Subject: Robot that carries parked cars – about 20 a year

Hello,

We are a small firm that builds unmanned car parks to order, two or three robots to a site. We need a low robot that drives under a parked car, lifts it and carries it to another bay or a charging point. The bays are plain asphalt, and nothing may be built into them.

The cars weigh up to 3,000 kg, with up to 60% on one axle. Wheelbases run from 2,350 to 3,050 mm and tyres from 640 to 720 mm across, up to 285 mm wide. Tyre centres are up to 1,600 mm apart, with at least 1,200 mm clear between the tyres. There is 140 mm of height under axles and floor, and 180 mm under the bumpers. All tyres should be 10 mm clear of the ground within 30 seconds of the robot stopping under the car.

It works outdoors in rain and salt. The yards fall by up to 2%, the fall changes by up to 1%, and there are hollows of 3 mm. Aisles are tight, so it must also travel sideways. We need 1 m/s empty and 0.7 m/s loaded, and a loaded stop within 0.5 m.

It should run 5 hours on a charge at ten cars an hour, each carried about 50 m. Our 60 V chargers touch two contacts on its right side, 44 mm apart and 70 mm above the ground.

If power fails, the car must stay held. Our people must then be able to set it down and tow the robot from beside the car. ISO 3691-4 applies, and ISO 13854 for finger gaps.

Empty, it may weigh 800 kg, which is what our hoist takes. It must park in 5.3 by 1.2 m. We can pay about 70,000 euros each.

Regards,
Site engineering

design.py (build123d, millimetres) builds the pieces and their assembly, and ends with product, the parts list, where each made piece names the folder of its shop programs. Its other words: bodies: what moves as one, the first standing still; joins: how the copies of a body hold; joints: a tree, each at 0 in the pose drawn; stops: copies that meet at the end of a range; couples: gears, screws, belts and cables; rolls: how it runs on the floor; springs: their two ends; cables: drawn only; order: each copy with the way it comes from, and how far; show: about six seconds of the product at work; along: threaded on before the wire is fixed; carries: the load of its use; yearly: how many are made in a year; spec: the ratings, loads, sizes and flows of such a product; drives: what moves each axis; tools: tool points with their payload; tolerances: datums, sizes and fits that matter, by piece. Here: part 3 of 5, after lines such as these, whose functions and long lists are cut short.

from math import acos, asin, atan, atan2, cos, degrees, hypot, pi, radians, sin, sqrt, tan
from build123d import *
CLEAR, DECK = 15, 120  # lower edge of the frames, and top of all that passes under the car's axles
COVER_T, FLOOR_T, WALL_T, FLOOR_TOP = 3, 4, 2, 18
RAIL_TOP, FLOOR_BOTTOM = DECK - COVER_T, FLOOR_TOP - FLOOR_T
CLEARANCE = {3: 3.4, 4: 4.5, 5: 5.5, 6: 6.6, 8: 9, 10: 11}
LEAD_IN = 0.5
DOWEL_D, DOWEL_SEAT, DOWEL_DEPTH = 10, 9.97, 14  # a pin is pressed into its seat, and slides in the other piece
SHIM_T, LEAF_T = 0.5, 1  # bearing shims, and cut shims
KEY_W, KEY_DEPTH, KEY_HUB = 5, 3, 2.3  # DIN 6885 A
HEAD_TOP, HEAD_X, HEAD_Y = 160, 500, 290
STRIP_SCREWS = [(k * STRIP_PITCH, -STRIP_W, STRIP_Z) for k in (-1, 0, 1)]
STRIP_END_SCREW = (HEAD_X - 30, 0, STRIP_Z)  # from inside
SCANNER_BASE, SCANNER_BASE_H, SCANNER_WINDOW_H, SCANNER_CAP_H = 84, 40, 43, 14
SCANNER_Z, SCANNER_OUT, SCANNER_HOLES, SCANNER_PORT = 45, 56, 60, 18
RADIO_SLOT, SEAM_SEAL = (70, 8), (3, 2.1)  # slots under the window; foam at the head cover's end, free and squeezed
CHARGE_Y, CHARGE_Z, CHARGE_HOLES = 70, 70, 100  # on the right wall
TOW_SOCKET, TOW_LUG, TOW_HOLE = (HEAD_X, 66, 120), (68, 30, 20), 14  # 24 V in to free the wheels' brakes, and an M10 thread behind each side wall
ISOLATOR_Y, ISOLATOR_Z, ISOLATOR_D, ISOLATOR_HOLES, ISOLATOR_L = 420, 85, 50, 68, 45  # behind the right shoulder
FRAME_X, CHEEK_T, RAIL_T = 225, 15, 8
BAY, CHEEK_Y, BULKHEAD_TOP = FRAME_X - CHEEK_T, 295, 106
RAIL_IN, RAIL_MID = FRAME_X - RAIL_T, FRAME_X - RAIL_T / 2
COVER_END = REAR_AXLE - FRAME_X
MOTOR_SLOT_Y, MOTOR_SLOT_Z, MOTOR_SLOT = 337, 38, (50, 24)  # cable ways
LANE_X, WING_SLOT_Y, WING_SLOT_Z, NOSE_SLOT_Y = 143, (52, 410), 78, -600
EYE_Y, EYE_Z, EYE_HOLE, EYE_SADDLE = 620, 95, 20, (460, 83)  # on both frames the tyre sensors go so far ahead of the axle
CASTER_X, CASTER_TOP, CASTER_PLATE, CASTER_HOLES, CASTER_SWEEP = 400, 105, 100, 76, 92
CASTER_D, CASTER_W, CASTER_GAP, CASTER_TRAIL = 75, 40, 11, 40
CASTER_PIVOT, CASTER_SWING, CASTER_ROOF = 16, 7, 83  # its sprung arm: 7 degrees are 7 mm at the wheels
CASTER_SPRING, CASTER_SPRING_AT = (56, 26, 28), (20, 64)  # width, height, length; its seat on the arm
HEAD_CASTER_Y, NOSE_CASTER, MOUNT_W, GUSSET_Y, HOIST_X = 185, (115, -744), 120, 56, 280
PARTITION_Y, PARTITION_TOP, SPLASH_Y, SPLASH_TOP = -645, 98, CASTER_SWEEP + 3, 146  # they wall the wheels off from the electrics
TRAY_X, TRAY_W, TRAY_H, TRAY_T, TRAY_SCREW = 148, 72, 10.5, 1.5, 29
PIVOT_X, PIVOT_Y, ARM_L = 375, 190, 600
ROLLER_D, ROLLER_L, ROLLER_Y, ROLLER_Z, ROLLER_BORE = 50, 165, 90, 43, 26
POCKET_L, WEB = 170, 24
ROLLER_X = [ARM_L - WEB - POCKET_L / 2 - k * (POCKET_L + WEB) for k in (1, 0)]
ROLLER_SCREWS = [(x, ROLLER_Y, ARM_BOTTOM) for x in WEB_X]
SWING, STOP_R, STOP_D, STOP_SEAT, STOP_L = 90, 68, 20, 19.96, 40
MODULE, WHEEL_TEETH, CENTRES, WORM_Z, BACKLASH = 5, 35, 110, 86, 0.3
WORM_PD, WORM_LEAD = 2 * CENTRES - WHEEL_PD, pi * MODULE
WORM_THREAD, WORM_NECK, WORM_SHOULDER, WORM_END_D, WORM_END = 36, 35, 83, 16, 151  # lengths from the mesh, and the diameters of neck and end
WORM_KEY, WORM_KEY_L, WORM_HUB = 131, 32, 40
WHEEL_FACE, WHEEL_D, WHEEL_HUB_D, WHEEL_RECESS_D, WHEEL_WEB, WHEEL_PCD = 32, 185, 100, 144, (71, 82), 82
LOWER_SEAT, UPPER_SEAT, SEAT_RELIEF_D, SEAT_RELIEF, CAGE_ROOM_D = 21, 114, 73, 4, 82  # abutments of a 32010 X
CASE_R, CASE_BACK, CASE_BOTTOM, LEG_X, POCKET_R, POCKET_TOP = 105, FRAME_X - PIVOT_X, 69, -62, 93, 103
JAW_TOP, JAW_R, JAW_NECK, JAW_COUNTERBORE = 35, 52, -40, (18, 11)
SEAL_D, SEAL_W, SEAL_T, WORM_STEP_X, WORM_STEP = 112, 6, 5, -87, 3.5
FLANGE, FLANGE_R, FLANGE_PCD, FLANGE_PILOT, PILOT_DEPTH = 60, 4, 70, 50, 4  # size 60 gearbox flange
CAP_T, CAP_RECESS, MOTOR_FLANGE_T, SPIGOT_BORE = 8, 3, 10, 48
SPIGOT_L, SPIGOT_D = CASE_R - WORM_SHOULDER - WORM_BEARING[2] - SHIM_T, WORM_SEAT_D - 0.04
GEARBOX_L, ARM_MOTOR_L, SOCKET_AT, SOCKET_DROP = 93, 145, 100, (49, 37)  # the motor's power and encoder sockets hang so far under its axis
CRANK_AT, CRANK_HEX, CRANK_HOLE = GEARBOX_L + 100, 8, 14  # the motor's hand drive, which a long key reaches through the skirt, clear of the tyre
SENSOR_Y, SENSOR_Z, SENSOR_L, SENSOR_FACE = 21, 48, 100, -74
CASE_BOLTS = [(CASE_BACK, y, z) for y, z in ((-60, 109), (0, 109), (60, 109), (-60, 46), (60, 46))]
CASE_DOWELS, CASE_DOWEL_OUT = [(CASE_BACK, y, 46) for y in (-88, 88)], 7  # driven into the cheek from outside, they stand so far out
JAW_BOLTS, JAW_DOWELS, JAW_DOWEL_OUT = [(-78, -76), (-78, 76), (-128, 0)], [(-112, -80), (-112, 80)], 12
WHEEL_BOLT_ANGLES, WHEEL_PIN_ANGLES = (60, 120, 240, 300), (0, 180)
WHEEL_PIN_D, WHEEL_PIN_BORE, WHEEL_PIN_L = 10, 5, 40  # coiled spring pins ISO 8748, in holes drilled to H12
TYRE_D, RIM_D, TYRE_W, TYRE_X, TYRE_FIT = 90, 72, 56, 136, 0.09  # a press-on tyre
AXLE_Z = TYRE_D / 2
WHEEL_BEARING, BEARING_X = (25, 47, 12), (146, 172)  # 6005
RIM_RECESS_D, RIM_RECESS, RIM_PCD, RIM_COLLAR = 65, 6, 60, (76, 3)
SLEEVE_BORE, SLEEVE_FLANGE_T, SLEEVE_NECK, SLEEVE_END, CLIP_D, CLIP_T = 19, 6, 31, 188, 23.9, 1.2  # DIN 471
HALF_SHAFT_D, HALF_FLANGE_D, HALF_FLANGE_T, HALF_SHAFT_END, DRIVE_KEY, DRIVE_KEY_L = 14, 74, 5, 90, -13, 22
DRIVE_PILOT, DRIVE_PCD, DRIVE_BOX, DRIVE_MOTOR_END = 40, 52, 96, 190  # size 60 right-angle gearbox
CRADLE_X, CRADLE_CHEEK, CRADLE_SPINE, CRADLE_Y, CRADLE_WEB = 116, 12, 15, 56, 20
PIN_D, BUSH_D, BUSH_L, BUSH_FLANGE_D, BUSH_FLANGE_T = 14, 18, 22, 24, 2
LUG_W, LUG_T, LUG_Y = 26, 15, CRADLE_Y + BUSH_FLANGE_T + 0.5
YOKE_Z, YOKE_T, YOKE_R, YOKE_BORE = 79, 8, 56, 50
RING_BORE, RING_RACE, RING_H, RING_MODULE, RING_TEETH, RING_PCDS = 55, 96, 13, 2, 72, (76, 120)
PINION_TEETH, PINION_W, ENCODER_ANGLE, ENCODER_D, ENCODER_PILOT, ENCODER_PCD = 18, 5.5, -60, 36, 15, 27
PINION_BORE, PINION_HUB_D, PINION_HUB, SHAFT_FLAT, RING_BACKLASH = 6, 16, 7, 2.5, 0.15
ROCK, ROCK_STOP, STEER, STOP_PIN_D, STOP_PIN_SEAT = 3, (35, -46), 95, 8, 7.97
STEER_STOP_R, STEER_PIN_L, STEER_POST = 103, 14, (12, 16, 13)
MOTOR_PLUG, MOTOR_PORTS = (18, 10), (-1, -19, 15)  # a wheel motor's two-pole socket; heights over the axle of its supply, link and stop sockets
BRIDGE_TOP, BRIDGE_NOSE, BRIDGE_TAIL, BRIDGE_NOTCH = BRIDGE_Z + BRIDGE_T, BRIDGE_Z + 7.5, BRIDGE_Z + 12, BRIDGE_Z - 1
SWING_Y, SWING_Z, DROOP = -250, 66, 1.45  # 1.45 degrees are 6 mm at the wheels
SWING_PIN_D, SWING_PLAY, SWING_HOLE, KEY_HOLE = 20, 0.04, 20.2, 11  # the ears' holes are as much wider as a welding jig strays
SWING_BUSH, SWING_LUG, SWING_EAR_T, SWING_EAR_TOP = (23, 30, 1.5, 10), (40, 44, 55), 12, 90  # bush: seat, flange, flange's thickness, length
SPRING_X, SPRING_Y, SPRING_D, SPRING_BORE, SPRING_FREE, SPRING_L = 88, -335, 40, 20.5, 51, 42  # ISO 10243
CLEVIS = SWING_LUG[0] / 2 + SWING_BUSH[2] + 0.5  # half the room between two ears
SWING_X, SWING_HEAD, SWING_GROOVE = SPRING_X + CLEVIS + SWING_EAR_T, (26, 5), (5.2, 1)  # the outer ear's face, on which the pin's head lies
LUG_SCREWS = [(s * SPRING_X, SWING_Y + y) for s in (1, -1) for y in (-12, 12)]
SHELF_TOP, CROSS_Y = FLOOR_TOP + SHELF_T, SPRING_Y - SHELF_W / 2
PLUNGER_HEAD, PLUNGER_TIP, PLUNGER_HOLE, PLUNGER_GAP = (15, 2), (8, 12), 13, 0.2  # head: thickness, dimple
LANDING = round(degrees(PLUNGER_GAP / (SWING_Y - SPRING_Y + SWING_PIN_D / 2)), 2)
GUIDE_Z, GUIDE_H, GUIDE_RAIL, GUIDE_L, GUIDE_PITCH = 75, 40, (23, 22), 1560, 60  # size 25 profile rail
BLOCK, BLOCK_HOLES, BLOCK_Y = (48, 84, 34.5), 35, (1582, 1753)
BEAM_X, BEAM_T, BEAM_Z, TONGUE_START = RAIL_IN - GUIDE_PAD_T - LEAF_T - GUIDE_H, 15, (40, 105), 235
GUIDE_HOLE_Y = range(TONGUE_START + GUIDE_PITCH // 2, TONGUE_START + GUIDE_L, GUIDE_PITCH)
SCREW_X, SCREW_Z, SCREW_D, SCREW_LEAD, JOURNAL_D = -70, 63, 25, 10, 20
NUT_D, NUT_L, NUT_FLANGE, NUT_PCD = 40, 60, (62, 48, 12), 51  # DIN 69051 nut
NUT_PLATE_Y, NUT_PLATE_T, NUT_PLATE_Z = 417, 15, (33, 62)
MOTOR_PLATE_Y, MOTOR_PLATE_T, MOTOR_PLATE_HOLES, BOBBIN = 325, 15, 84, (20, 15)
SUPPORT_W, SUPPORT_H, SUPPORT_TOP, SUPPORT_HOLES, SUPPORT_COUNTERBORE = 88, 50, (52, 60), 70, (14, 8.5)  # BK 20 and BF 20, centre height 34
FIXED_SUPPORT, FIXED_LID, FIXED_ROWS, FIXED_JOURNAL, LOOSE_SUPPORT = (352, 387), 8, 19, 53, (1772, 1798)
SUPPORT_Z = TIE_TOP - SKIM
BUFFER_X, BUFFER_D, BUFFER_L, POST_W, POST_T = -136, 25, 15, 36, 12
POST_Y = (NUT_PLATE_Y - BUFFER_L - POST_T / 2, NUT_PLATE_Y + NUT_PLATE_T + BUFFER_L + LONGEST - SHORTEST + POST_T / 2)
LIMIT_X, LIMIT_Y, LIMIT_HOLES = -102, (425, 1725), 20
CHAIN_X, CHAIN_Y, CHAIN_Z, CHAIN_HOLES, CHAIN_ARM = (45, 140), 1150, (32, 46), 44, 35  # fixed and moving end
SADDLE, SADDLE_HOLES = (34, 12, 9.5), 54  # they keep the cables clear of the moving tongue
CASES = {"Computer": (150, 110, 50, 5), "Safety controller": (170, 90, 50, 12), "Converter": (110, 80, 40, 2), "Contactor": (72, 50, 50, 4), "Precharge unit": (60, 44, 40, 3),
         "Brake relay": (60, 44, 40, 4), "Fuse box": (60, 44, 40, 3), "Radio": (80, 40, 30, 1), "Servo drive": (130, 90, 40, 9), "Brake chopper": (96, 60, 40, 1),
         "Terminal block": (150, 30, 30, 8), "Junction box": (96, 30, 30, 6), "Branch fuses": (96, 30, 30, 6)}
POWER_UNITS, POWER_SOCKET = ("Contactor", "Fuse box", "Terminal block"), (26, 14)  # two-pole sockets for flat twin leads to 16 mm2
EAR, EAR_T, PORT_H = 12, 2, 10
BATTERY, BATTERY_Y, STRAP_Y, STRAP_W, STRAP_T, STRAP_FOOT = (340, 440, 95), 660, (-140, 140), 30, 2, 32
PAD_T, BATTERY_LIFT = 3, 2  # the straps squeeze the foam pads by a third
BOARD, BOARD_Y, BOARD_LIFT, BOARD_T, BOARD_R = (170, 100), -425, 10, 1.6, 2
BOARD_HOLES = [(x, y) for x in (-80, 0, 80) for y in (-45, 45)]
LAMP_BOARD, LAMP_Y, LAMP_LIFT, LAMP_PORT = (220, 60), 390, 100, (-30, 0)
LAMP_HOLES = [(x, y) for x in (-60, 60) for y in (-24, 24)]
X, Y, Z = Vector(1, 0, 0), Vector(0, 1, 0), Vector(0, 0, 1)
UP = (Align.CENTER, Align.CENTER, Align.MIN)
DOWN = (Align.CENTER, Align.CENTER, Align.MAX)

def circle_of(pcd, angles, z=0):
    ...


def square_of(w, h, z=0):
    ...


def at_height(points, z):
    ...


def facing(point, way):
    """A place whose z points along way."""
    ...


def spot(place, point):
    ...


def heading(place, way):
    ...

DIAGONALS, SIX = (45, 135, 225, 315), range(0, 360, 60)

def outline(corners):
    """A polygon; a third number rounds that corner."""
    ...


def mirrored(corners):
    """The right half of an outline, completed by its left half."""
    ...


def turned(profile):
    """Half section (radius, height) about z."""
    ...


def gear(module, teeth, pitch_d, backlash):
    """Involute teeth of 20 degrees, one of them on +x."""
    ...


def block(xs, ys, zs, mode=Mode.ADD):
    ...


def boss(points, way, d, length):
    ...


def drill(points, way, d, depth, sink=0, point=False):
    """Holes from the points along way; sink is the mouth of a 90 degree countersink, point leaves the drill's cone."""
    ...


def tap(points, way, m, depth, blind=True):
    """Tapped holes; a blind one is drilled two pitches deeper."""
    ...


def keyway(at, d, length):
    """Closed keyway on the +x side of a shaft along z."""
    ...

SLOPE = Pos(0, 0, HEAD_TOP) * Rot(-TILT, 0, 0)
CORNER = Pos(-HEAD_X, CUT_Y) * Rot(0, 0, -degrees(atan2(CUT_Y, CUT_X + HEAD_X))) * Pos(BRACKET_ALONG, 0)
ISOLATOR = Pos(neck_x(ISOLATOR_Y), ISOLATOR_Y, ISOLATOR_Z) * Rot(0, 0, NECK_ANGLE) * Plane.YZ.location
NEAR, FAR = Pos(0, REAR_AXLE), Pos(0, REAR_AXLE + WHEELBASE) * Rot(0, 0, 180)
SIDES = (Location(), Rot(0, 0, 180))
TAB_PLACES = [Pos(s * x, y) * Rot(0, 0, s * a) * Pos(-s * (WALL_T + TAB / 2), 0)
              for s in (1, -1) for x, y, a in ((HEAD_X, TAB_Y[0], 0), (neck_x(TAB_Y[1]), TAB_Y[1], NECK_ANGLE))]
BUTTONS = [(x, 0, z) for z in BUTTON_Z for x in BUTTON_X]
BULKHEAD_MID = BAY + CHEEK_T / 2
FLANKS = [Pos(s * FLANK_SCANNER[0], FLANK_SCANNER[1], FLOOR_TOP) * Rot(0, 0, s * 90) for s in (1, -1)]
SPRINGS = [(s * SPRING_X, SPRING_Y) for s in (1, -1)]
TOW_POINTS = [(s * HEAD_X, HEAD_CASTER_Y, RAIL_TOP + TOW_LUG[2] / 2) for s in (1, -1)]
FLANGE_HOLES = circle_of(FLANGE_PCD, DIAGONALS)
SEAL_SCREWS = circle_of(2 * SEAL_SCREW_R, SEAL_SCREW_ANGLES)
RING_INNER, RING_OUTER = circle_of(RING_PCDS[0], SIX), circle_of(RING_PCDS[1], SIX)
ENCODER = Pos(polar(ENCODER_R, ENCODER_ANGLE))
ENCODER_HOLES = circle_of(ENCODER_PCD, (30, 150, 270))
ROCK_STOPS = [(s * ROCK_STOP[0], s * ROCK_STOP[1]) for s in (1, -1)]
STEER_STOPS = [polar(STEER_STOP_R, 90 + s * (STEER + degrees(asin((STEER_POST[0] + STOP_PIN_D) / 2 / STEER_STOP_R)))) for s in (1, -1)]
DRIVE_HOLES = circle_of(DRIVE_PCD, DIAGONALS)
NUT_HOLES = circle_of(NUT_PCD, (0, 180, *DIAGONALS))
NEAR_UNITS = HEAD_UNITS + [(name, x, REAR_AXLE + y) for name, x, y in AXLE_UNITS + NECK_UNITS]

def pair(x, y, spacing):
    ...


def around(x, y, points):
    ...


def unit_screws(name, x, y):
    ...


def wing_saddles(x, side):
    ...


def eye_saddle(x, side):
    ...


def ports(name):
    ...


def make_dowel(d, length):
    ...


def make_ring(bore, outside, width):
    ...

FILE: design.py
def make_battery_pad():
    with BuildPart() as part:
        Box(BATTERY[0] - 10, STRAP_W, PAD_T, align=UP)
    return part.part


def make_seam_seal():
    with BuildPart() as part:
        block((1 - FRAME_X, FRAME_X - 1), (COVER_END, COVER_END + SEAM_SEAL[0]), (-COVER_T, 0))
    return part.part


def make_circlip():
    with BuildPart() as part:
        with BuildSketch():
            Circle(15.3)
            Circle(CLIP_D / 2, mode=Mode.SUBTRACT)
            Rectangle(20, 2, align=(Align.MIN, Align.CENTER), mode=Mode.SUBTRACT)
        extrude(amount=CLIP_T)
    return part.part


def socket(points, way, d=12, length=PORT_H):
    """Round sockets with a keying rib."""
    boss(points, way, d, length)
    with Locations(*[facing(p, way) * Pos(0, d / 2, 0) for p in points]):
        Box(2, 2, length, align=UP)


def power_socket(points, way):
    with BuildSketch(*[facing(p, way) for p in points]) as sketch:
        SlotOverall(*POWER_SOCKET, rotation=90)
    extrude(sketch.sketch, amount=PORT_H)


def motor_body(plane, length):
    """Size 60 servo motor with brake and encoder; its corners are scalloped for the screws."""
    with BuildSketch(plane) as section:
        Rectangle(FLANGE, FLANGE)
        with Locations(*circle_of(FLANGE_PCD + 5, DIAGONALS)):
            Circle(7.5, mode=Mode.SUBTRACT)
    extrude(section.sketch, amount=length)
    for seam in (0.55, 0.82):  # where brake and encoder join it
        with BuildSketch(plane.offset(seam * length)) as groove:
            Rectangle(FLANGE, FLANGE)
            Rectangle(FLANGE - 2, FLANGE - 2, mode=Mode.SUBTRACT)
        extrude(groove.sketch, amount=1.5, mode=Mode.SUBTRACT)


def make_arm_gearmotor():
    with BuildPart() as part:
        with BuildSketch():
            RectangleRounded(FLANGE, FLANGE, FLANGE_R)
        extrude(amount=8)
        boss([(0, 0, -3)], Z, FLANGE_PILOT - 0.02, 3)
        boss([(0, 0, 0)], Z, FLANGE - 2, GEARBOX_L)
        motor_body(Plane.XY.offset(GEARBOX_L), ARM_MOTOR_L)
        block((-11, 11), (-SOCKET_DROP[0] - 7, -FLANGE / 2), (SOCKET_AT + PORT_H, SOCKET_AT + 34))
        for drop, d in zip(SOCKET_DROP, (12, 9)):
            socket([(0, -drop, SOCKET_AT + PORT_H)], -Z, d=d)
        boss([(-FLANGE / 2 - 3, 0, CRANK_AT)], X, 22, FLANGE + 6)  # the hand drive's cross shaft, for a key from either side
        with BuildSketch(*[facing((s * (FLANGE / 2 + 3), 0, CRANK_AT), -s * X) for s in (1, -1)]):
            RegularPolygon(CRANK_HEX / 2, 6, major_radius=False)
        extrude(amount=12, mode=Mode.SUBTRACT)
        drill(FLANGE_HOLES, Z, CLEARANCE[5], 8)
        drill([(0, 0, -3)], Z, 30.1, WORM_HUB + 0.1)
    return part.part


def make_hollow_output(bore, outside, length):
    with BuildPart() as part:
        add(make_ring(bore, outside, length))
        block((0, bore / 2 + KEY_HUB), (-KEY_W / 2, KEY_W / 2), (0, length), Mode.SUBTRACT)
    return part.part


def make_angle_gearmotor(own_drive):
    """Bevel and planetary stage on the output axis z, the motor toward -y. A wheel's motor has its servo drive on its side."""
    half = FLANGE / 2
    middle = half - DRIVE_BOX
    with BuildPart() as part:
        with Locations((0, 0, middle)):
            Box(FLANGE, FLANGE, FLANGE)
        chamfer(part.edges().filter_by(Axis.X), 4)
        revolve(turned([(0, middle), (half - 0.5, middle), (half - 0.5, 0, 0.5), (DRIVE_PILOT / 2 - 0.01, 0), (DRIVE_PILOT / 2 - 0.01, 3), (0, 3)]), Axis.Z)
        motor_body(Plane((0, 4 - half, middle), X, -Y), DRIVE_MOTOR_END - half + 4)
        z = middle + (-half - 6 if own_drive else half + 6)
        block((-25, 21) if own_drive else (-13, 13), (-164, -140), (z - 6, z + 6))
        if own_drive:
            with BuildSketch(Plane((MOTOR_PORTS[0], -140, z), X, Y)):
                SlotOverall(*MOTOR_PLUG)
            extrude(amount=PORT_H)
            socket([(x, -140, z) for x in MOTOR_PORTS[1:]], Y, d=9)
            socket([(0, -164, z)], -Y, d=9)
            block((-22, 22), (-150, -55), (middle + half, middle + half + 28))
            with Locations(*[(x, -100, middle + half + 28) for x in range(-14, 15, 7)]):  # cooling ribs
                Box(4, 100, 6, align=DOWN, mode=Mode.SUBTRACT)
        else:
            for x, d in ((6, 11), (-6, 9)):
                socket([(x, -164, z)], -Y, d=d)
        tap(DRIVE_HOLES, -Z, 5, 14, blind=False)
        drill([(0, 0, 3)], -Z, 26.1, 30.1)
    return part.part


def make_tyre():
    """Polyurethane, cast onto a steel band."""
    middle, drop = TYRE_X + TYRE_W / 2, 0.3
    with BuildPart() as part:
        revolve(turned([(RIM_D / 2, TYRE_X), (TYRE_D / 2 - drop, TYRE_X, 1.5), (TYRE_D / 2, middle), (TYRE_D / 2 - drop, TYRE_X + TYRE_W, 1.5), (RIM_D / 2, TYRE_X + TYRE_W)]), Axis.Z)
    return part.part


def make_swing_bush():
    seat, flange, t, length = SWING_BUSH
    bore = SWING_PIN_D / 2 + 0.01
    with BuildPart() as part:
        revolve(turned([(bore, -length), (seat / 2 + 0.02, -length, LEAD_IN), (seat / 2 + 0.02, 0), (flange / 2, 0), (flange / 2, t), (bore, t, LEAD_IN)]), Axis.Z)
    return part.part


def make_ring_gear():
    """Outer race of the slewing ring."""
    with BuildPart() as part:
        extrude(gear(RING_MODULE, RING_TEETH, RING_MODULE * RING_TEETH, RING_BACKLASH), amount=RING_H)
        drill([(0, 0, 0)], Z, RING_RACE + 0.1, RING_H)
        drill([(0, 0, 4)], Z, RING_RACE + 6.1, 5)
        tap(RING_OUTER, Z, 6, RING_H, blind=False)
    return part.part


def make_inner_race():
    with BuildPart() as part:
        boss([(0, 0, 0)], Z, RING_RACE, RING_H)
        boss([(0, 0, 5.05)], Z, RING_RACE + 6, 4.9)
        drill([(0, 0, 0)], Z, RING_BORE, RING_H)
        drill(RING_INNER, Z, CLEARANCE[6], RING_H)
        drill(at_height(RING_INNER, RING_H), -Z, 11, 7)
    return part.part


def make_encoder():
    with BuildPart() as part:
        revolve(turned([(0, -34), (ENCODER_D / 2, -34, 1), (ENCODER_D / 2, 0), (ENCODER_PILOT / 2 - 0.02, 0), (ENCODER_PILOT / 2 - 0.02, 3), (0, 3)]), Axis.Z)
        socket([(0, 1 - ENCODER_D / 2, -24)], -Y, d=9)
        tap(ENCODER_HOLES, -Z, 3, 6, blind=False)
        drill([(0, 0, 3)], -Z, 6.06, 13.05)
    return part.part


def make_encoder_shaft():
    with BuildPart() as part:
        add(make_dowel(PINION_BORE - 0.02, 31))
        block((SHAFT_FLAT, PINION_BORE), (-PINION_BORE, PINION_BORE), (20, 31), Mode.SUBTRACT)
    return part.part


def make_caster_plate():
    with BuildPart() as part:
        with BuildSketch(Plane.XY.offset(CASTER_TOP - 10)):
            RectangleRounded(CASTER_PLATE, CASTER_PLATE, 8)
        extrude(amount=10)
        boss([(0, 0, CASTER_TOP - 17)], Z, 84, 7)
        drill([(0, 0, CASTER_TOP - 17)], Z, 24.1, 14)
        drill([(0, 0, CASTER_TOP - 7)], Z, 34.1, 4.1)
        tap(square_of(CASTER_HOLES, CASTER_HOLES, CASTER_TOP), -Z, 8, 10, blind=False)
    return part.part


def make_caster_fork():
    """Two cheeks carry the arm's pin; the spring bears on its front wall, and the arm's horn rests against its cross bar."""
    top, (width, height, length), (seat, z) = CASTER_TOP - 17.05, CASTER_SPRING, CASTER_SPRING_AT
    inside, front, axle_z = width / 2 + 3, seat + length + 8, CASTER_D / 2
    with BuildPart() as part:
        revolve(turned([(0, CASTER_ROOF), (44, CASTER_ROOF), (44, top, 2), (12, top), (12, top + 10.1), (17, top + 10.1), (17, top + 14), (0, top + 14)]), Axis.Z)
        with BuildSketch(Plane.YZ.offset(inside), Plane.YZ.offset(-inside - 8)):
            add(outline([(2, CASTER_ROOF + 1), (2, axle_z - 14, 10), (CASTER_PIVOT + 14, axle_z - 14, 10), (front, z - height / 2 - 2, 4), (front, CASTER_ROOF + 1, 3)]))
        extrude(amount=8)
        block((-inside, inside), (seat + length, front), (z - height / 2 - 1, CASTER_ROOF - 2))
        block((-inside, inside), (2, seat - 8), (CASTER_ROOF - 11, CASTER_ROOF + 1))
        boss([(-inside, CASTER_PIVOT, axle_z)], X, 16, 2 * inside)
    return part.part


def make_caster_arm():
    """Trailing arm between the wheels, with their axle; at the end of its travel its fin meets the fork."""
    (width, _, _), (seat, _), axle_z, swing = CASTER_SPRING, CASTER_SPRING_AT, CASTER_D / 2, radians(CASTER_SWING)
    fin_y, heel = 10 - CASTER_TRAIL, axle_z - 13
    fin_z = axle_z + (CASTER_ROOF - axle_z - (CASTER_PIVOT - fin_y) * sin(swing)) / cos(swing)
    with BuildPart() as part:
        with BuildSketch(Plane.YZ):
            add(outline([(-CASTER_TRAIL - 13, heel, 10), (CASTER_PIVOT, heel), (CASTER_PIVOT, CASTER_ROOF - 16), (-5, CASTER_ROOF - 16), (fin_y + 10, fin_z), (fin_y, fin_z), (-CASTER_TRAIL - 13, axle_z + 5, 10)]))
        extrude(amount=CASTER_GAP / 2 - 0.5, both=True)
        block((-width / 2, width / 2), (seat - 8, seat), (axle_z, CASTER_ROOF - 4))
        boss([(-width / 2 - 2.5, CASTER_PIVOT, axle_z)], X, 26, width + 5)
        drill([(-width, CASTER_PIVOT, axle_z)], X, 16.1, 2 * width)
        for s in (1, -1):
            boss([(0, -CASTER_TRAIL, axle_z)], s * X, 15, CASTER_GAP / 2 + CASTER_W - 1)
            boss([(s * (CASTER_GAP / 2 + CASTER_W - 1), -CASTER_TRAIL, axle_z)], -s * X, 24, 2.9)
    return part.part


def make_caster_spring():
    width, height, length = CASTER_SPRING
    with BuildPart() as part:
        with BuildSketch():
            RectangleRounded(width, height, 6)
        extrude(amount=length)
    return part.part


def make_caster_wheel():
    r, inner, outer = CASTER_D / 2, CASTER_GAP / 2, CASTER_GAP / 2 + CASTER_W
    with BuildPart() as part:
        revolve(turned([(7.55, inner), (r, inner, 2), (r, outer, 2), (24, outer), (24, outer - 4), (7.55, outer - 4)]), Axis.Z)
    return part.part


def guide_section(play):
    width, height = GUIDE_RAIL[0] / 2 + play, GUIDE_RAIL[1] + play
    half = [(0, width), (7 + play, width), (10 + play, width - 3), (13 - play, width - 3), (16 - play, width), (height, width)]
    return outline(half + [(x, -z) for x, z in reversed(half)])


def make_guide_rail():
    holes = [(GUIDE_RAIL[1], y, 0) for y in GUIDE_HOLE_Y]
    with BuildPart() as part:
        with BuildSketch(Plane.XZ.offset(-TONGUE_START)):
            add(guide_section(0))
        extrude(amount=-GUIDE_L)
        drill(holes, -X, 7, GUIDE_RAIL[1])
        drill(holes, -X, 11, 9)
    return part.part


def make_guide_block():
    width, length, height = BLOCK
    with BuildPart() as part:
        block((GUIDE_H - height, GUIDE_H), (-29, 29), (-width / 2, width / 2))
        block((GUIDE_H - height, GUIDE_H - 1), (-length / 2, length / 2), (1 - width / 2, width / 2 - 1))  # end caps and wipers
        with BuildSketch(Plane.XZ):
            add(guide_section(0.05))
        extrude(amount=length, both=True, mode=Mode.SUBTRACT)
        tap([(GUIDE_H, y, z) for y, z, _ in square_of(BLOCK_HOLES, BLOCK_HOLES)], -X, 6, 10, blind=False)
    return part.part


def make_ball_screw():
    """Sold with its ends machined; the ball track is left plain"""
    start, shoulder, end, journal = MOTOR_PLATE_Y - 26, FIXED_SUPPORT[1] + FIXED_LID, LOOSE_SUPPORT[1] - 4, JOURNAL_D / 2
    with BuildPart() as part:
        revolve(turned([(0, start), (HALF_SHAFT_D / 2, start, 1), (HALF_SHAFT_D / 2, shoulder - FIXED_JOURNAL), (journal, shoulder - FIXED_JOURNAL, 1), (journal, shoulder),
                        (SCREW_D / 2, shoulder), (SCREW_D / 2, LOOSE_SUPPORT[0]), (journal, LOOSE_SUPPORT[0]), (journal, end, 1), (0, end)]), Axis.Z)
        keyway(MOTOR_PLATE_Y + DRIVE_KEY, HALF_SHAFT_D, DRIVE_KEY_L)
    return part.part


def make_ball_nut():
    across, flats, thickness = NUT_FLANGE
    with BuildPart() as part:
        with BuildSketch():
            Circle(across / 2)
            Rectangle(across, flats, mode=Mode.INTERSECT)
        extrude(amount=-thickness)
        boss([(0, 0, 0)], Z, NUT_D, NUT_L - thickness)
        drill([(0, 0, -thickness)], Z, SCREW_D + 0.1, NUT_L)
        drill(NUT_HOLES, -Z, CLEARANCE[6], thickness)
    return part.part


def make_support(ends, feet, lid=0):
    half, foot, (top_w, height), middle = SUPPORT_W / 2, SUPPORT_Z - SCREW_Z, SUPPORT_TOP, sum(ends) / 2
    holes = at_height(around(-SCREW_X, -middle, feet), foot + SUPPORT_H)
    with BuildPart() as part:
        with BuildSketch(Plane.XZ):
            add(outline(mirrored([(half, foot), (half, foot + SUPPORT_H), (top_w / 2, foot + SUPPORT_H), (top_w / 2, foot + height, 3)])))
        extrude(amount=middle - ends[0], both=True)
        if lid:
            block((1 - top_w / 2, top_w / 2 - 1), (ends[1] - middle, ends[1] - middle + lid), (1 - top_w / 2, top_w / 2 - 1))
        drill([(0, ends[0] - middle, 0)], Y, 42.1, ends[1] - ends[0])
        drill([(0, ends[0] - middle, 0)], Y, 28.1, ends[1] - ends[0] + lid)
        drill(holes, -Z, CLEARANCE[8], SUPPORT_H)
        drill(holes, -Z, *SUPPORT_COUNTERBORE)
    return part.part


def make_support_bearing(ends, lid=0):
    """In the fixed support: with the collar that passes through its lid, and the locknut."""
    length = ends[1] - ends[0]
    with BuildPart() as part:
        add(make_ring(JOURNAL_D, 42, length - 0.05))
        if lid:
            add(make_ring(JOURNAL_D, 28, length + lid))
            with Locations((0, 0, length + lid + 1 - FIXED_JOURNAL)):
                add(make_ring(JOURNAL_D, 32, FIXED_JOURNAL - length - lid - 1))
    return part.part


def make_buffer():
    with BuildPart() as part:
        revolve(turned([(0, -7), (3, -7), (3, 0), (BUFFER_D / 2, 0), (BUFFER_D / 2, BUFFER_L, 2), (0, BUFFER_L)]), Axis.Z)
    return part.part


def make_bobbin():
    with BuildPart() as part:
        boss([(0, 0, 0)], Z, *BOBBIN)
        boss([(0, 0, 0)], -Z, 6, 10)
        tap([(0, 0, BOBBIN[1])], -Z, 6, 6, blind=False)
    return part.part


def make_barrel_sensor(length):
    with BuildPart() as part:
        revolve(turned([(0, 0), (6, 0, 0.5), (6, length), (0, length)]), Axis.Z)
        socket([(0, 0, length)], Z, d=9, length=20)
    return part.part


def make_limit_switch():
    with BuildPart() as part:
        Box(LIMIT_HOLES + 8, 20, EAR_T, align=UP)
        Box(12, 26, 12, align=UP)
        drill(at_height(pair(0, 0, LIMIT_HOLES), 0), Z, CLEARANCE[3], EAR_T)
    return part.part


def chain_end():
    Box(32, 40, 26)
    socket([(x, 20, 0) for x in (-8, 8)], Y)


def make_fixed_chain_end():
    floor = FLOOR_TOP - CHAIN_Z[0]
    with BuildPart() as part:
        chain_end()
        block((-CHAIN_HOLES / 2 - 6, CHAIN_HOLES / 2 + 6), (-12, 12), (floor, floor + EAR_T))
        drill(at_height(pair(0, 0, CHAIN_HOLES), floor), Z, CLEARANCE[4], EAR_T)
    return part.part


def make_moving_chain_end():
    z, back = NUT_PLATE_Z[1] + 12 - CHAIN_Z[1], -20 - CHAIN_ARM
    with BuildPart() as part:
        chain_end()
        block((-18, 18), (back, 20), (13, 13 + EAR_T))
        block((-18, 18), (back, back + EAR_T), (13, z + 6))
        drill([(x, back, z) for x, _ in pair(0, 0, 24)], Y, CLEARANCE[4], EAR_T)
    return part.part


def make_cased(name):
    length, width, height, _ = CASES[name]
    with BuildPart() as part:
        with BuildSketch():
            RectangleRounded(length, width, 3)
        extrude(amount=height)
        Box(length + 2 * EAR, width - 8, EAR_T, align=UP)
        if width >= 80:  # cooling ribs
            with Locations(*[(0, s * y, height) for s in (-1, 1) for y in range(14, width // 2 - 4, 7)]):
                Box(length, 4, 6, align=DOWN, mode=Mode.SUBTRACT)
        (power_socket if name in POWER_UNITS else socket)(ports(name), Z)
        drill(at_height(unit_screws(name, 0, 0), 0), Z, CLEARANCE[4], EAR_T)
    return part.part


BATTERY_PORTS = [(x, -BATTERY[1] / 2, BATTERY[2] - 14) for x in (150, 115, -140)]  # supply, charge, data


def make_battery():
    with BuildPart() as part:
        Box(*BATTERY, align=UP)
        for y in STRAP_Y:  # grooves for the straps
            block((-BATTERY[0] / 2, BATTERY[0] / 2), (y - STRAP_W / 2 - 0.3, y + STRAP_W / 2 + 0.3), (BATTERY[2] - STRAP_T, BATTERY[2]), Mode.SUBTRACT)
        chamfer(part.edges().filter_by(Axis.Y).filter_by_position(Axis.Z, BATTERY[2] - STRAP_T - 0.1, BATTERY[2] - STRAP_T + 0.1).filter_by(lambda e: e.length < 2 * STRAP_W), 1.5)
        power_socket(BATTERY_PORTS[:2], -Y)
        socket(BATTERY_PORTS[2:], -Y)
    return part.part


def make_spacer(length):
    with BuildPart() as part:
        with BuildSketch():
            RegularPolygon(2.75, 6, major_radius=False)
        extrude(amount=length)
        boss([(0, 0, 0)], -Z, 3, FLOOR_T)
        tap([(0, 0, length)], -Z, 3, 6, blind=False)
    return part.part


def make_scanner():
    """Base, rear post and cap; it looks toward -y."""
    top = SCANNER_BASE_H + SCANNER_WINDOW_H
    with BuildPart() as part:
        with BuildSketch():
            RectangleRounded(SCANNER_BASE, SCANNER_BASE, 8)
        extrude(amount=SCANNER_BASE_H)
        chamfer(part.edges().group_by(Axis.Z)[-1], 3)
        block((-10, 10), (34, 39), (SCANNER_BASE_H - 3, top + 2))
        revolve(turned([(0, top), (42.5, top), (42.5, top + 5), (38, top + 11), (28, top + SCANNER_CAP_H), (0, top + SCANNER_CAP_H)]), Axis.Z)
        socket([(0, SCANNER_BASE / 2, SCANNER_PORT)], Y, length=8)
        tap(square_of(SCANNER_HOLES, SCANNER_HOLES), Z, 5, 9, blind=False)
    return part.part


def make_scanner_window():
    with BuildPart() as part:
        with Locations((0, 0, SCANNER_BASE_H)):
            Cone(31, 33.5, SCANNER_WINDOW_H, align=UP)
    return part.part


def make_stop_button():
    with BuildPart() as part:
        revolve(turned([(0, -34), (9, -34), (9, -22), (11, -22), (11, 0), (13, 0), (13, 5), (8, 5), (8, 12), (14, 12), (14, 19), (11, 22), (5, 23.5), (0, 23.5)]), Axis.Z)
    return part.part


def make_push_button():
    with BuildPart() as part:
        revolve(turned([(0, -34), (9, -34), (9, -22), (11, -22), (11, 0), (12.5, 0), (12.5, 2.5, 1), (9, 2.5), (9, 1.5), (8.5, 1.5), (8.5, 3.5, 0.5), (0, 3.5)]), Axis.Z)
    return part.part


def make_tow_socket():
    """With its screw cap."""
    with BuildPart() as part:
        revolve(turned([(0, -26), (9, -26), (9, -16), (11, -16), (11, 0), (13, 0), (13, 2), (12, 2), (12, 7, 1), (0, 7)]), Axis.Z)
    return part.part


ISOLATOR_PORTS = [(x, 0, -ISOLATOR_L) for x in (-11, 11)]


def make_isolator():
    """Its handle takes a padlock."""
    with BuildPart() as part:
        with BuildSketch():
            RectangleRounded(ISOLATOR_HOLES + 14, 60, 6)
        extrude(amount=4)
        boss([(0, 0, 0)], -Z, ISOLATOR_D, ISOLATOR_L)
        boss([(0, 0, 4)], Z, 46, 6)
        with BuildSketch(Plane.XY.offset(10)):
            SlotOverall(46, 12, rotation=90)
        extrude(amount=16)
        drill([(-6, 14, 18)], X, 7, 12)
        power_socket(ISOLATOR_PORTS, -Z)
        drill(at_height(pair(0, 0, ISOLATOR_HOLES), 0), Z, CLEARANCE[4], 4)
    return part.part


def make_charge_plate():
    with BuildPart() as part:
        with BuildSketch():
            RectangleRounded(CHARGE_HOLES + 14, 40, 4)
        extrude(amount=4)
        with Locations(*at_height(pair(0, 0, 44), 4)):
            Box(36, 30, 2, align=UP)
        socket([(0, 0, 0)], -Z, d=14)
        drill(at_height(pair(0, 0, CHARGE_HOLES), 0), Z, CLEARANCE[4], 4)
    return part.part


# ================================================================ where the copies sit, and how they go together
places, bodies = {}, {"near frame": [], "far frame": []}
joins, joints, couples, stops, springs, drives, tools, wheels, rollers = [], [], [], [], [], [], [], [], []


def put(name, place, body):
    places.setdefault(name, []).append(place)
    copy = f"{name}-{len(places[name])}"
    bodies.setdefault(body, []).append(copy)
    return copy


def vec(v):
    return [round(c, 4) + 0 for c in v]


def step(copies, place=None, way=Z, travel=200):
    copies = [copies] if isinstance(copies, str) else copies
    return {"put": copies, "from": vec(heading(place or Location(), way)), "travel": travel}


def group(name, steps, place=None, way=Z, travel=200):
    return [{"group": name, "steps": steps}, step("@" + name, place, way, travel)]


def screws(kind, m, length, place, points, way, body, clear=5):
    """Screws whose heads bear at the points, driven along way."""
    copies = [put(f"{kind} screw M{m}x{length}", place * facing(p, -way), body) for p in points]
    return step(copies, place, -way, length + clear)


def dowels(d, length, place, points, way, body, pressed_in, name=None):
    """Pins that start at the points and go in along way."""
    copies = [put(name or f"Dowel {d}x{length}", place * facing(p, way), body) for p in points]
    joins.extend([c, pressed_in, "press"] for c in copies)
    return step(copies, place, -way, length + 5)


def weld(copy, *others):
    """MAG fillet welds; sheet is stitched."""
    joins.extend([copy, other, "weld"] for other in others)
    return copy


def grommets(name, place, points, way, frame, plates):
    """The points lie on the faces of the plates that look along way."""
    copies = [put(name, place * Plane(p, Z.cross(way), way).location, frame) for p in points]
    joins.extend([c, plate, "glue" if "liner" in name else "snap"] for c, plate in zip(copies, plates))
    return step(copies, place, way, 20)


def hinge(name, on, place, point, axis, limits=None):
    joints.append({"name": name, "type": "hinge", "on": on, "moves": name, "at": vec(spot(place, point)), "axis": vec(heading(place, axis)), **({"range": limits} if limits else {})})
    return name


def bearing(name, place, inner_body, shaft, outer_body, housing):
    rings = [put(f"{name} inner", place, inner_body), put(f"{name} outer", place, outer_body)]
    joins.extend([[rings[0], shaft, "press"], [rings[1], housing, "press"]])
    return rings

def arm_unit(n, place, hand, frame, cheek, clear):
    """Hand 1 folds toward the unit's -y, where its motor lies; hand -1 toward +y. clear: how far inside the cheek its screws start."""
    out = -hand * Y
    arm = hinge(f"arm {n}", frame, place, (0, 0, ROLLER_Z), -hand * Z, [0, SWING])
    worm = hinge(f"worm {n}", frame, place, (-CENTRES, 0, WORM_Z), out)
    beam, shaft, wheel = put("Arm" if hand > 0 else "Mirrored arm", place, arm), put("Pivot shaft", place, arm), put("Worm wheel", place, arm)
    case, jaw, plate = put("Gear case", place, frame), put("Jaw", place, frame), put("Seal plate", place, frame)
    seal = put("Lip seal", place * Pos(0, 0, CASE_BOTTOM - SEAL_T), frame)
    felt = put("Felt ring", place * Pos(0, 0, JAW_TOP), frame)
    joins.extend([[seal, plate, "press"], [beam, shaft, "press"], [felt, jaw, "glue"]])
    line = place * Pos(0, hand * ROLLER_Y, ROLLER_Z)
    rolling = [step(put("Roller shaft", line, arm))]
    for k, x in enumerate(ROLLER_X):
        body, way, middle = hinge(f"roller {n}{'ab'[k]}", arm, line, (x, 0, 0), X), (-X, X)[k], line * Pos(x, 0, 0)
        tube = put("Roller", middle * facing((0, 0, 0), X), body)
        needles = [put("Needle bearing", middle * facing(w * (ROLLER_L / 2 - 0.5), -w), body) for w in (-X, X)]
        washers = [put("Thrust washer", middle * facing(w * POCKET_L / 2, -w), arm) for w in (-way, way)]
        joins.extend([c, tube, "press"] for c in needles)
        rollers.append(tube)
        rolling += [step(washers[0], place, way, 230), *group(body, [step(tube), step(needles[0], place, -X, 30), step(needles[1], place, X, 30)], place, way, 230), step(washers[1], place, way, 40)]
    mesh = place * Plane((-CENTRES, 0, WORM_Z), X, out).location
    screw, key = put("Worm", mesh, worm), put("Worm key", mesh * Pos(WORM_END_D / 2 - KEY_DEPTH, 0, WORM_KEY), worm)
    ends = [place * Plane(Vector(-CENTRES, 0, WORM_Z) + w * CASE_R, Z.cross(w), w).location for w in (-out, out)]
    cap = put("Worm cap", ends[0], frame)
    motor_face = ends[1] * Pos(0, 0, MOTOR_FLANGE_T)
    motor = [put("Arm gearmotor", motor_face, frame), put("Arm gearmotor output", mesh * Pos(0, 0, CASE_R + MOTOR_FLANGE_T - 3), worm)]
    # The pivot bearings come apart: the cones are pressed onto the shaft, the cups into the bare case and jaw, so no press force passes the rollers
    upper_cone, upper_cup = bearing("Pivot bearing", place * facing((0, 0, UPPER_SEAT), -Z), arm, shaft, frame, case)
    lower_cone, lower_cup = bearing("Pivot bearing", place * Pos(0, 0, LOWER_SEAT), arm, shaft, frame, jaw)
    shim = put("Pivot shim", place * Pos(0, 0, UPPER_SEAT), frame)
    pins = dowels(WHEEL_PIN_D, WHEEL_PIN_L, place, circle_of(WHEEL_PCD, WHEEL_PIN_ANGLES, WHEEL_WEB[1]), -Z, arm, beam, "Spring pin")
    joins.extend([pin, wheel, "press"] for pin in pins["put"])
    steps = [step(shaft), step(beam),
             *group(f"wheel {n}", [step(wheel), *group(f"seal plate {n}", [step(plate), step(seal, travel=20)], way=-Z, travel=30)], travel=80),
             pins, screws("Cap", 10, 35, place, circle_of(WHEEL_PCD, WHEEL_BOLT_ANGLES, WHEEL_WEB[1]), -Z, arm),
             *group(f"rollers {n}", rolling, travel=70),
             screws("Sunk", 6, 25, place, [(x, hand * y, z) for x, y, z in ROLLER_SCREWS], Z, arm),
             step(upper_cone, travel=40), step(lower_cone, way=-Z, travel=40),
             *group(f"gear case {n}", [step(case), step(shim, way=-Z, travel=90), step(upper_cup, way=-Z, travel=90)], travel=100),
             screws("Sunk", 4, 16, place, at_height(SEAL_SCREWS, CASE_BOTTOM - SEAL_T), Z, frame),
             *group(f"jaw {n}", [step(jaw), step(lower_cup, travel=40), step(felt, travel=20), dowels(STOP_D, STOP_L, place, [(-STOP_R, 0, CLEAR + STOP_L)], -Z, frame, jaw, "Stop pin"),
                                 dowels(DOWEL_D, 30, place, at_height(JAW_DOWELS, JAW_TOP + JAW_DOWEL_OUT), -Z, frame, jaw)], way=-Z, travel=60),
             screws("Cap", 10, 25, place, at_height(JAW_BOLTS, CLEAR + 11), Z, frame),
             {**step(screw, place, out, 240), "lead": WORM_LEAD, "at": vec(mesh.position)},
             *[step(bearing("Worm bearing", end * facing((0, 0, -SPIGOT_L - SHIM_T), -Z), worm, screw, frame, case), end, Z, 75) for end in ends],
             *[step(put("Worm shim", end * facing((0, 0, -SPIGOT_L), -Z), frame), end, Z, 60) for end in ends],
             step(key, place, X, 20), step(cap, ends[0], Z, 30),
             screws("Cap", 5, 20, ends[0], at_height(FLANGE_HOLES, CAP_T), -Z, frame),
             step(put("Motor flange", ends[1], frame), ends[1], Z, 60), step(motor, ends[1], Z, 50),
             screws("Cap", 5, 30, motor_face, at_height(FLANGE_HOLES, 8), -Z, frame)]
    couples.append({"follows": worm, "drive": arm, "ratio": WHEEL_TEETH, "between": [screw, wheel]})
    drives.append({"joint": arm, "by": motor, "rated": 1050, "peak": 1600, "speed": 10, "brake": True})  # 1.27 N m x 50 x 35 at 0.47; the current limit sets the peak
    tools.append({"on": beam, "at": vec(spot(line, (435, 0, ROLLER_D / 2))), "payload_kg": 450})  # of a 3000 kg car with 60% on one axle
    inside = [(x - CHEEK_T, y, z) for x, y, z in CASE_BOLTS]
    return [dowels(DOWEL_D, 20, place, [(x + CASE_DOWEL_OUT, y, z) for x, y, z in CASE_DOWELS], -X, frame, cheek),
            {"group": f"arm unit {n}", "steps": steps}, {"put": [f"@arm unit {n}"], "path": [vec(heading(place, X * (CASE_DOWEL_OUT + 0.5))), vec(Z * 200)]},
            screws("Cap", 8, 30, place, inside, X, frame, clear),
            step(put("Grip sensor", place * facing((SENSOR_FACE, hand * SENSOR_Y, SENSOR_Z), -X), frame), place, -X, SENSOR_L),
            step(put("Sensor nut", place * facing((CASE_BACK - CHEEK_T, hand * SENSOR_Y, SENSOR_Z), -X), frame), place, -X, 35)]


def caster(kind, place, frame):
    """A "Caster" stands under an axle; a "Light caster" has a soft spring, so that head and nose follow the floor without levering on the frames."""
    name = f"{kind.lower()} {len(places.get(f'{kind} plate', [])) + 1}"
    axle, (seat, z) = (0, -CASTER_TRAIL, CASTER_D / 2), CASTER_SPRING_AT
    fork = hinge(name, frame, place, (0, 0, CASTER_TOP - 17), Z)
    arm = hinge(f"{name} arm", fork, place, (0, CASTER_PIVOT, CASTER_D / 2), -X, [0, CASTER_SWING])
    unit = [put(f"{kind} plate", place, frame), put(f"{kind} fork", place, fork), put(f"{kind} arm", place, arm), put(f"{kind} spring", place * Plane((0, seat, z), X, Y).location, fork)]
    stops.extend({"joint": arm, "at": a, "between": unit[1:3]} for a in (0, CASTER_SWING))
    springs.append({"copy": unit[3], "from": [arm, vec(spot(place, (0, seat, z)))], "to": [fork, vec(spot(place, (0, seat + CASTER_SPRING[2], z)))]})
    for side, s in zip("ab", (1, -1)):
        rolling = hinge(f"{name} wheel {side}", arm, place, axle, X)
        unit.append(put(f"{kind} wheel", place * facing(axle, s * X), rolling))
        wheels.append([rolling, unit[-1]])
    return [step(unit, way=-Z, travel=120), screws("Sunk", 8, 20, place, square_of(CASTER_HOLES, CASTER_HOLES, RAIL_TOP), -Z, frame)]


def caster_mount(place, frame, wall):
    gussets = [weld(put("Gusset", place * Pos(0, s * GUSSET_Y), frame), wall) for s in (-1, 1)]
    return [step(gussets, place, X, 20), step(weld(put("Caster mount", place, frame), wall, *gussets))]


def drive_unit(end, place, frame, bulkhead, shelf):
    swing = hinge(f"{end} suspension", frame, place, (0, SWING_Y, SWING_Z), X, [-DROOP, LANDING])  # beyond the landing, the bridge bends
    yoke = hinge(f"{end} steering", swing, place, (0, 0, YOKE_Z + YOKE_T), Z, [-STEER, STEER])  # no motor of its own: the two wheels turn it, and their brakes hold it
    rocker = hinge(f"{end} rocking", yoke, place, (0, 0, AXLE_Z), Y, [-ROCK, ROCK])
    cradle = put("Cradle", place, rocker)  # passive: it rocks to follow an uneven floor
    below = [step(cradle)]
    for side, turn in zip("ab", SIDES):
        half = place * turn
        axle = half * Plane((0, 0, AXLE_Z), Z, X).location
        wheel = hinge(f"{end} wheel {side}", rocker, half, (TYRE_X + TYRE_W / 2, 0, AXLE_Z), heading(half.inverse(), -X))
        bush, sleeve = put("Bush", half * facing((0, CRADLE_Y, AXLE_Z), Y), rocker), put("Wheel sleeve", axle, rocker)
        motor = [put("Wheel gearmotor", axle * Pos(0, 0, CRADLE_X), rocker), put("Wheel gearmotor output", axle * Pos(0, 0, CRADLE_X - 27), wheel)]
        rim, tyre, shaft = put("Rim", axle, wheel), put("Tyre", axle, wheel), put("Half shaft", axle, wheel)
        key, clip = put("Drive key", axle * Pos(HALF_SHAFT_D / 2 - KEY_DEPTH, 0, CRADLE_X + DRIVE_KEY), wheel), put("Circlip", axle * Pos(0, 0, BEARING_X[1] + WHEEL_BEARING[2]), rocker)
        races = [step(bearing("Wheel bearing", axle * Pos(0, 0, x), rocker, sleeve, wheel, rim), half, way, 40) for x, way in zip(BEARING_X, (-X, X))]
        joins.extend([[bush, cradle, "press"], [tyre, rim, "press"], [clip, sleeve, "snap"]])
        below += [step(bush, half, Y, 30), {"put": motor, "path": [vec(heading(half, -3.5 * X)), vec(Z * 80)]}, step(sleeve, half, X, 20),
                  screws("Cap", 5, 30, axle, at_height(DRIVE_HOLES, CRADLE_X + CRADLE_CHEEK + SLEEVE_FLANGE_T), -Z, rocker),
                  *group(wheel, [step(rim), step(tyre, half, X, 70), *races], half, X, 70),
                  step(clip, half, X, 15),
                  *group(f"{end} half shaft {side}", [step(shaft), step(key, travel=15)], half, X, 110),
                  screws("Sunk", 5, 12, axle, circle_of(RIM_PCD, SIX, TYRE_X + TYRE_W + HALF_FLANGE_T), -Z, wheel)]
        drives.append({"joint": wheel, "by": motor, "rated": 21, "peak": 60, "speed": 1500, "brake": True})  # 1.9 N m x 12, at 0.93
        wheels.append([wheel, tyre])
    top, reader = YOKE_Z + YOKE_T, place * ENCODER
    plate, bridge = put("Yoke plate", place, yoke), put("Bridge", place, swing)
    lugs = [weld(put("Yoke lug", place * Pos(0, s * (LUG_Y + LUG_T / 2)), yoke), plate) for s in (-1, 1)]
    sensing = hinge(f"{end} encoder", yoke, reader, (0, 0, top), Z)
    meshed = reader * Rot(0, 0, ENCODER_ANGLE + 180 / PINION_TEETH)
    encoder = [put("Steering encoder", reader * Pos(0, 0, YOKE_Z), yoke), put("Encoder shaft", meshed * Pos(0, 0, YOKE_Z - 10), sensing)]
    pinion = put("Pinion", meshed * Pos(0, 0, top + 1), sensing)
    ring = [put("Slewing ring", place * Pos(0, 0, top + 1), swing), put("Slewing ring race", place * Pos(0, 0, top), yoke)]
    couples.append({"follows": sensing, "drive": yoke, "ratio": RING_TEETH / PINION_TEETH, "between": [pinion, ring[0]]})
    rock_pins = dowels(STOP_PIN_D, 28, place, at_height(ROCK_STOPS, top), -Z, yoke, plate)
    post = weld(put("Steering stop", place * Pos(0, STEER_STOP_R, top), yoke), plate)
    end_pins = dowels(STOP_PIN_D, STEER_PIN_L, place, at_height(STEER_STOPS, BRIDGE_NOSE), -Z, swing, bridge, "Steering pin")
    stops.extend({"joint": rocker, "at": a, "between": [cradle, pin]} for a, pin in zip((-ROCK, ROCK), rock_pins["put"]))
    stops.extend({"joint": yoke, "at": a, "between": [post, pin]} for a, pin in zip((STEER, -STEER), end_pins["put"]))
    mounting = [step(bridge), end_pins]
    for s in (1, -1):
        lug = put("Swing lug", place * Pos(s * SPRING_X, 0), swing)
        bushes = [put("Swing bush", place * facing((s * SPRING_X + w * SWING_LUG[0] / 2, SWING_Y, SWING_Z), w * X), swing) for w in (1, -1)]
        joins.extend([bush, lug, "press"] for bush in bushes)
        mounting += group(f"{end} lug {s}", [step(lug), *[step(bush, place, w * X, 20) for bush, w in zip(bushes, (1, -1))]], way=-Z, travel=20)
    mounting.append(screws("Sunk", 10, 30, place, at_height(LUG_SCREWS, BRIDGE_TOP), -Z, swing))
    steps = [step(plate), step(lugs, way=-Z, travel=20), step(post, travel=20), rock_pins, step(encoder, way=-Z, travel=40),
             screws("Sunk", 3, 12, reader, at_height(ENCODER_HOLES, top), -Z, yoke), step(pinion, travel=20),
             screws("Set", 3, 5, meshed, [(SHAFT_FLAT + 5, 0, top + 1 + PINION_W + PINION_HUB / 2)], -X, sensing), step(ring, travel=30),
             screws("Cap", 6, 12, place, at_height(RING_INNER, top + RING_H - 7), -Z, yoke),
             *group(f"{end} cradle", below, way=-Z, travel=90), step(put("Rocking pin", place * facing((0, 0, AXLE_Z), Y), yoke), place, Y, 200),
             screws("Set", 5, 8, place, [(0, s * (LUG_Y + LUG_T / 2), AXLE_Z - PIN_D / 2 - 7.98) for s in (-1, 1)], Z, yoke),
             *group(f"{end} bridge", mounting, travel=30),
             screws("Sunk", 6, 20, place, at_height(RING_OUTER, BRIDGE_NOSE), -Z, swing)]
    # The springs go in slack, so that both pins slide in by hand; the setting screws then press them
    seat, keeper = SHELF_TOP + SPRING_L, SWING_Z + (SWING_PIN_D - SWING_PLAY) / 2 - SWING_GROOVE[1]
    coils = [put("Die spring", place * Pos(*p, SHELF_TOP), frame) for p in SPRINGS]
    plungers = [put("Plunger", place * Pos(*p, seat), swing) for p in SPRINGS]
    springs.extend({"copy": coil, "from": [frame, vec(spot(place, (*p, SHELF_TOP)))], "to": [swing, vec(spot(place, (*p, seat)))]} for coil, p in zip(coils, SPRINGS))
    stops.extend([{"joint": swing, "at": -DROOP, "between": [bridge, bulkhead]}, {"joint": swing, "at": LANDING, "between": [plungers[0], shelf]}])
    pins = [{"put": [put("Swing pin", place * facing((s * SWING_X, SWING_Y, SWING_Z), s * X), frame)], "path": [vec(heading(place, s * X * (2 * (CLEVIS + SWING_EAR_T) + 2))), vec(Z * 150)]}
            for s in (1, -1)]
    return [step(coils), step(plungers), *group(f"{end} drive unit", steps), *pins,
            screws("Set", 5, 16, place, at_height(pair(0, SWING_Y, 2 * SWING_X - SWING_EAR_T), keeper + 16), -Z, frame),
            screws("Set", 10, 25, place, at_height(SPRINGS, seat + PLUNGER_HEAD[0] - PLUNGER_HEAD[1] + 25), -Z, swing)]


def swing_mount(place, frame, floor, bulkhead, rails):
    """Welds the cross plate, the spring shelf and the four ears; gives the steps and the shelf."""
    cross, shelf = weld(put("Cross plate", place, frame), floor, *rails), weld(put("Spring shelf", place, frame), floor)
    ears = [[weld(put(name, place * Pos(s * (SPRING_X + side * (CLEVIS + SWING_EAR_T / 2)), 0), frame), bulkhead, floor, shelf, cross) for s in (1, -1)]
            for name, side in (("Inner ear", -1), ("Outer ear", 1))]
    return [step(cross), step(shelf), *map(step, ears)], shelf


def axle_box(place, frame):
    """Welds two cheeks, two bulkheads and two caster mounts; gives the steps, the cheeks and the bulkheads."""
    cheeks = [put("Cheek", place * turn, frame) for turn in SIDES]
    bulkheads = [weld(put("Bulkhead", place * turn, frame), *cheeks) for turn in SIDES]
    return [step(cheeks), step(bulkheads), *[s for turn, cheek in zip(SIDES, cheeks) for s in caster_mount(place * turn, frame, cheek)]], cheeks, bulkheads


def axle_units(end, place, frame, cheeks, bulkheads, shelf):
    steps = [grommets("Bulkhead grommet", place * turn, [(s * LANE_X, BAY, SENSOR_Z) for s in (-1, 1)], -Y, frame, [wall] * 2) for turn, wall in zip(SIDES, bulkheads)]
    for turn, cheek in zip(SIDES, cheeks):
        for hand in (1, -1):
            pivot = turn * Pos(PIVOT_X, -hand * PIVOT_Y)
            steps += arm_unit(len(tools) + 1, place * pivot, hand, frame, cheek, 60 if pivot.position.Y > 0 else 20)
        steps += caster("Caster", Pos(spot(place * turn, (CASTER_X, 0, 0))), frame)
    steps += drive_unit(end, place, frame, bulkheads[1], shelf)
    for turn in SIDES:
        tray = place * turn * Pos(TRAY_X, 0, BULKHEAD_TOP)
        steps += [step(put("Cable tray", tray, frame)), screws("Button", 4, 8, tray, [(TRAY_SCREW, s * BULKHEAD_MID, TRAY_T) for s in (-1, 1)], -Z, frame)]
    return steps


def cased(place, units, frame):
    return [step([put(name, place * Pos(x, y, FLOOR_TOP), frame) for name, x, y in units]),
            screws("Cap", 4, 6, place, at_height([p for unit in units for p in unit_screws(*unit)], FLOOR_TOP + EAR_T), -Z, frame)]


def board(name, spacer, place, holes, lift, frame):
    return [step([put(spacer, place * Pos(p), frame) for p in at_height(holes, FLOOR_TOP)]), step(put(name, place * Pos(0, 0, FLOOR_TOP + lift), frame)),
            screws("Cap", 3, 6, place, at_height(holes, FLOOR_TOP + lift + BOARD_T), -Z, frame)]


def button(name, place, panel, frame):
    """place lies on the panel's outer face, and looks out."""
    steps = []
    if name == "Stop button":
        steps = [step(put("Legend ring", place, frame), place, Z, 20)]
    front = place * Pos(0, 0, 3 * len(steps))
    return steps + [step(put(name, front, frame), place, Z, 45), step(put("Button nut", place * Pos(0, 0, -panel - 4), frame), place, -Z, 37 - panel)]


def scanner(place, frame, head, length):
    return [step([put("Scanner", place, frame), put("Scanner window", place, frame)]),
            screws(head, 5, length, place, square_of(SCANNER_HOLES, SCANNER_HOLES, -FLOOR_T), Z, frame)]


def saddles(spots, frame):
    """Each place stands on the face that its saddle is screwed to."""
    return [s for place in spots for s in (step(put("Cable saddle", place, frame), place, Z, 20), screws("Cap", 4, 6, place, at_height(pair(0, 0, SADDLE_HOLES), EAR_T), -Z, frame))]


def wall_unit(name, place, spacing, frame):
    """A plate outside a wall, held by two screws and nuts."""
    holes = pair(0, 0, spacing)
    return [step(put(name, place, frame), place, Z, 70), screws("Button", 4, 12, place, at_height(holes, 4), -Z, frame),
            step([put("Lock nut", place * facing(p, -Z), frame) for p in at_height(holes, -WALL_T)], place, -Z, 15)]


def tyre_sensors(place, y, frame):
    return [*[step(put("Tyre sensor", place * facing((s * (RAIL_IN + 60), y, EYE_Z), -s * X), frame), place, -s * X, 70) for s in (1, -1)],
            *[step(put("Sensor nut", place * facing((s * FRAME_X, y, EYE_Z), s * X), frame), place, s * X, 55) for s in (1, -1)]]


def liners(name, place, ys, z, frame, rails):
    return [grommets(name, place, [(s * FRAME_X, y, z) for y in ys], s * X, frame, [rail] * len(ys)) for s, rail in zip((1, -1), rails)]


def near_frame():
    frame, origin = "near frame", Location()
    steps, cheeks, bulkheads = axle_box(NEAR, frame)
    floor, bed = put("Head floor", origin, frame), put("Trough floor", NEAR, frame)
    rails = [weld(put("Head rail", Pos(s * RAIL_MID, 0), frame), cheek, floor) for s, cheek in zip((1, -1), cheeks)]
    sides = [weld(put("Trough rail", NEAR * Pos(s * RAIL_MID, 0), frame), cheek, bed) for s, cheek in zip((1, -1), cheeks)]
    ties = [weld(put(name, NEAR, frame), *sides, bed) for name in ("Motor tie", "End tie")]
    posts = [weld(put("Stop post", NEAR * Pos(BUFFER_X, y), frame), tie) for y, tie in zip(POST_Y, ties)]
    pads = [weld(put("Guide pad", NEAR * Plane((s * RAIL_IN, y, GUIDE_Z), Z, -s * X).location, frame), side) for s, side in zip((1, -1), sides) for y in BLOCK_Y]
    mount, shelf = swing_mount(NEAR, frame, floor, bulkheads[1], rails)
    wells = [weld(put("Splash plate", Pos(0, HEAD_CASTER_Y) * turn * Pos(0, s * SPLASH_Y), frame), floor, rail) for turn, rail in zip(SIDES, rails) for s in (-1, 1)]
    steps += [step([floor, bed], way=-Z, travel=20), step(rails + sides), step(ties), step(posts), step(pads), *mount, step(wells)]
    for turn, rail in zip(SIDES, rails):
        steps += caster_mount(Pos(0, HEAD_CASTER_Y) * turn, frame, rail)
        lug = put("Tow lug", Pos(0, HEAD_CASTER_Y, TOW_POINTS[0][2]) * turn * Pos(HEAD_X - WALL_T - 0.5, 0), frame)
        steps.append(step(weld(lug, *steps[-1]["put"])))
    panel = weld(put("End panel", origin, frame), floor, *rails)
    walls = [weld(put(name, origin, frame), floor, panel) for name in ("Right wall", "Left wall")]
    tabs = [weld(put("Cover tab", SLOPE * Pos(0, 0, -COVER_T) * p, frame), wall) for p, wall in zip(TAB_PLACES, (panel, walls[0], panel, walls[1]))]
    bracket = weld(put("Scanner bracket", CORNER, frame), panel)
    steps += [step(panel), step(walls), step(tabs), step(bracket), step(weld(put("Scanner shelf", CORNER, frame), bracket))]
    steps += liners("Slot liner", NEAR, [-MOTOR_SLOT_Y], MOTOR_SLOT_Z, frame, rails) + liners("Slot liner", NEAR, [MOTOR_SLOT_Y], MOTOR_SLOT_Z, frame, sides)
    steps += [*liners("Wing liner", origin, WING_SLOT_Y, WING_SLOT_Z, frame, rails), grommets("Panel grommet", CORNER, [(0, 0, SCANNER_Z + SCANNER_PORT)], -Y, frame, [panel])]
    for s in (1, -1):
        steps += saddles([NEAR * place for place in (*wing_saddles(s * FRAME_X, s), eye_saddle(s * RAIL_IN, s))], frame)
    steps += axle_units("near", NEAR, frame, cheeks, bulkheads, shelf)
    for s in (1, -1):
        steps += caster("Light caster", Pos(s * CASTER_X, HEAD_CASTER_Y), frame)
    steps += [step(put("Edge strip", origin, frame), way=-Y, travel=20), screws("Sunk", 4, 30, origin, STRIP_SCREWS, Y, frame),
              step([put("Lock nut", facing((x, WALL_T, z), Y), frame) for x, _, z in STRIP_SCREWS], way=Y, travel=15), screws("Button", 4, 10, Pos(0, WALL_T), [STRIP_END_SCREW], -Y, frame)]
    for k, point in enumerate(BUTTONS):
        steps += button("Push button" if k else "Stop button", facing(point, -Y), WALL_T, frame)
    steps += button("Tow socket", facing(TOW_SOCKET, X), WALL_T, frame)
    steps += wall_unit("Charge contacts", Plane((HEAD_X, CHARGE_Y, CHARGE_Z), Y, X).location, CHARGE_HOLES, frame) + wall_unit("Isolator", ISOLATOR, ISOLATOR_HOLES, frame)
    for place in FLANKS:
        steps += scanner(NEAR * place, frame, "Sunk", 12)
    steps += scanner(CORNER * Pos(0, -SCANNER_OUT, SCANNER_Z), frame, "Cap", 10) + tyre_sensors(NEAR, EYE_Y, frame) + cased(origin, NEAR_UNITS, frame)
    steps += board("Interface board", "Short spacer", NEAR * Pos(0, BOARD_Y), BOARD_HOLES, BOARD_LIFT, frame)
    steps += board("Lamp board", "Long spacer", Pos(0, LAMP_Y), LAMP_HOLES, LAMP_LIFT, frame)
    return steps, posts
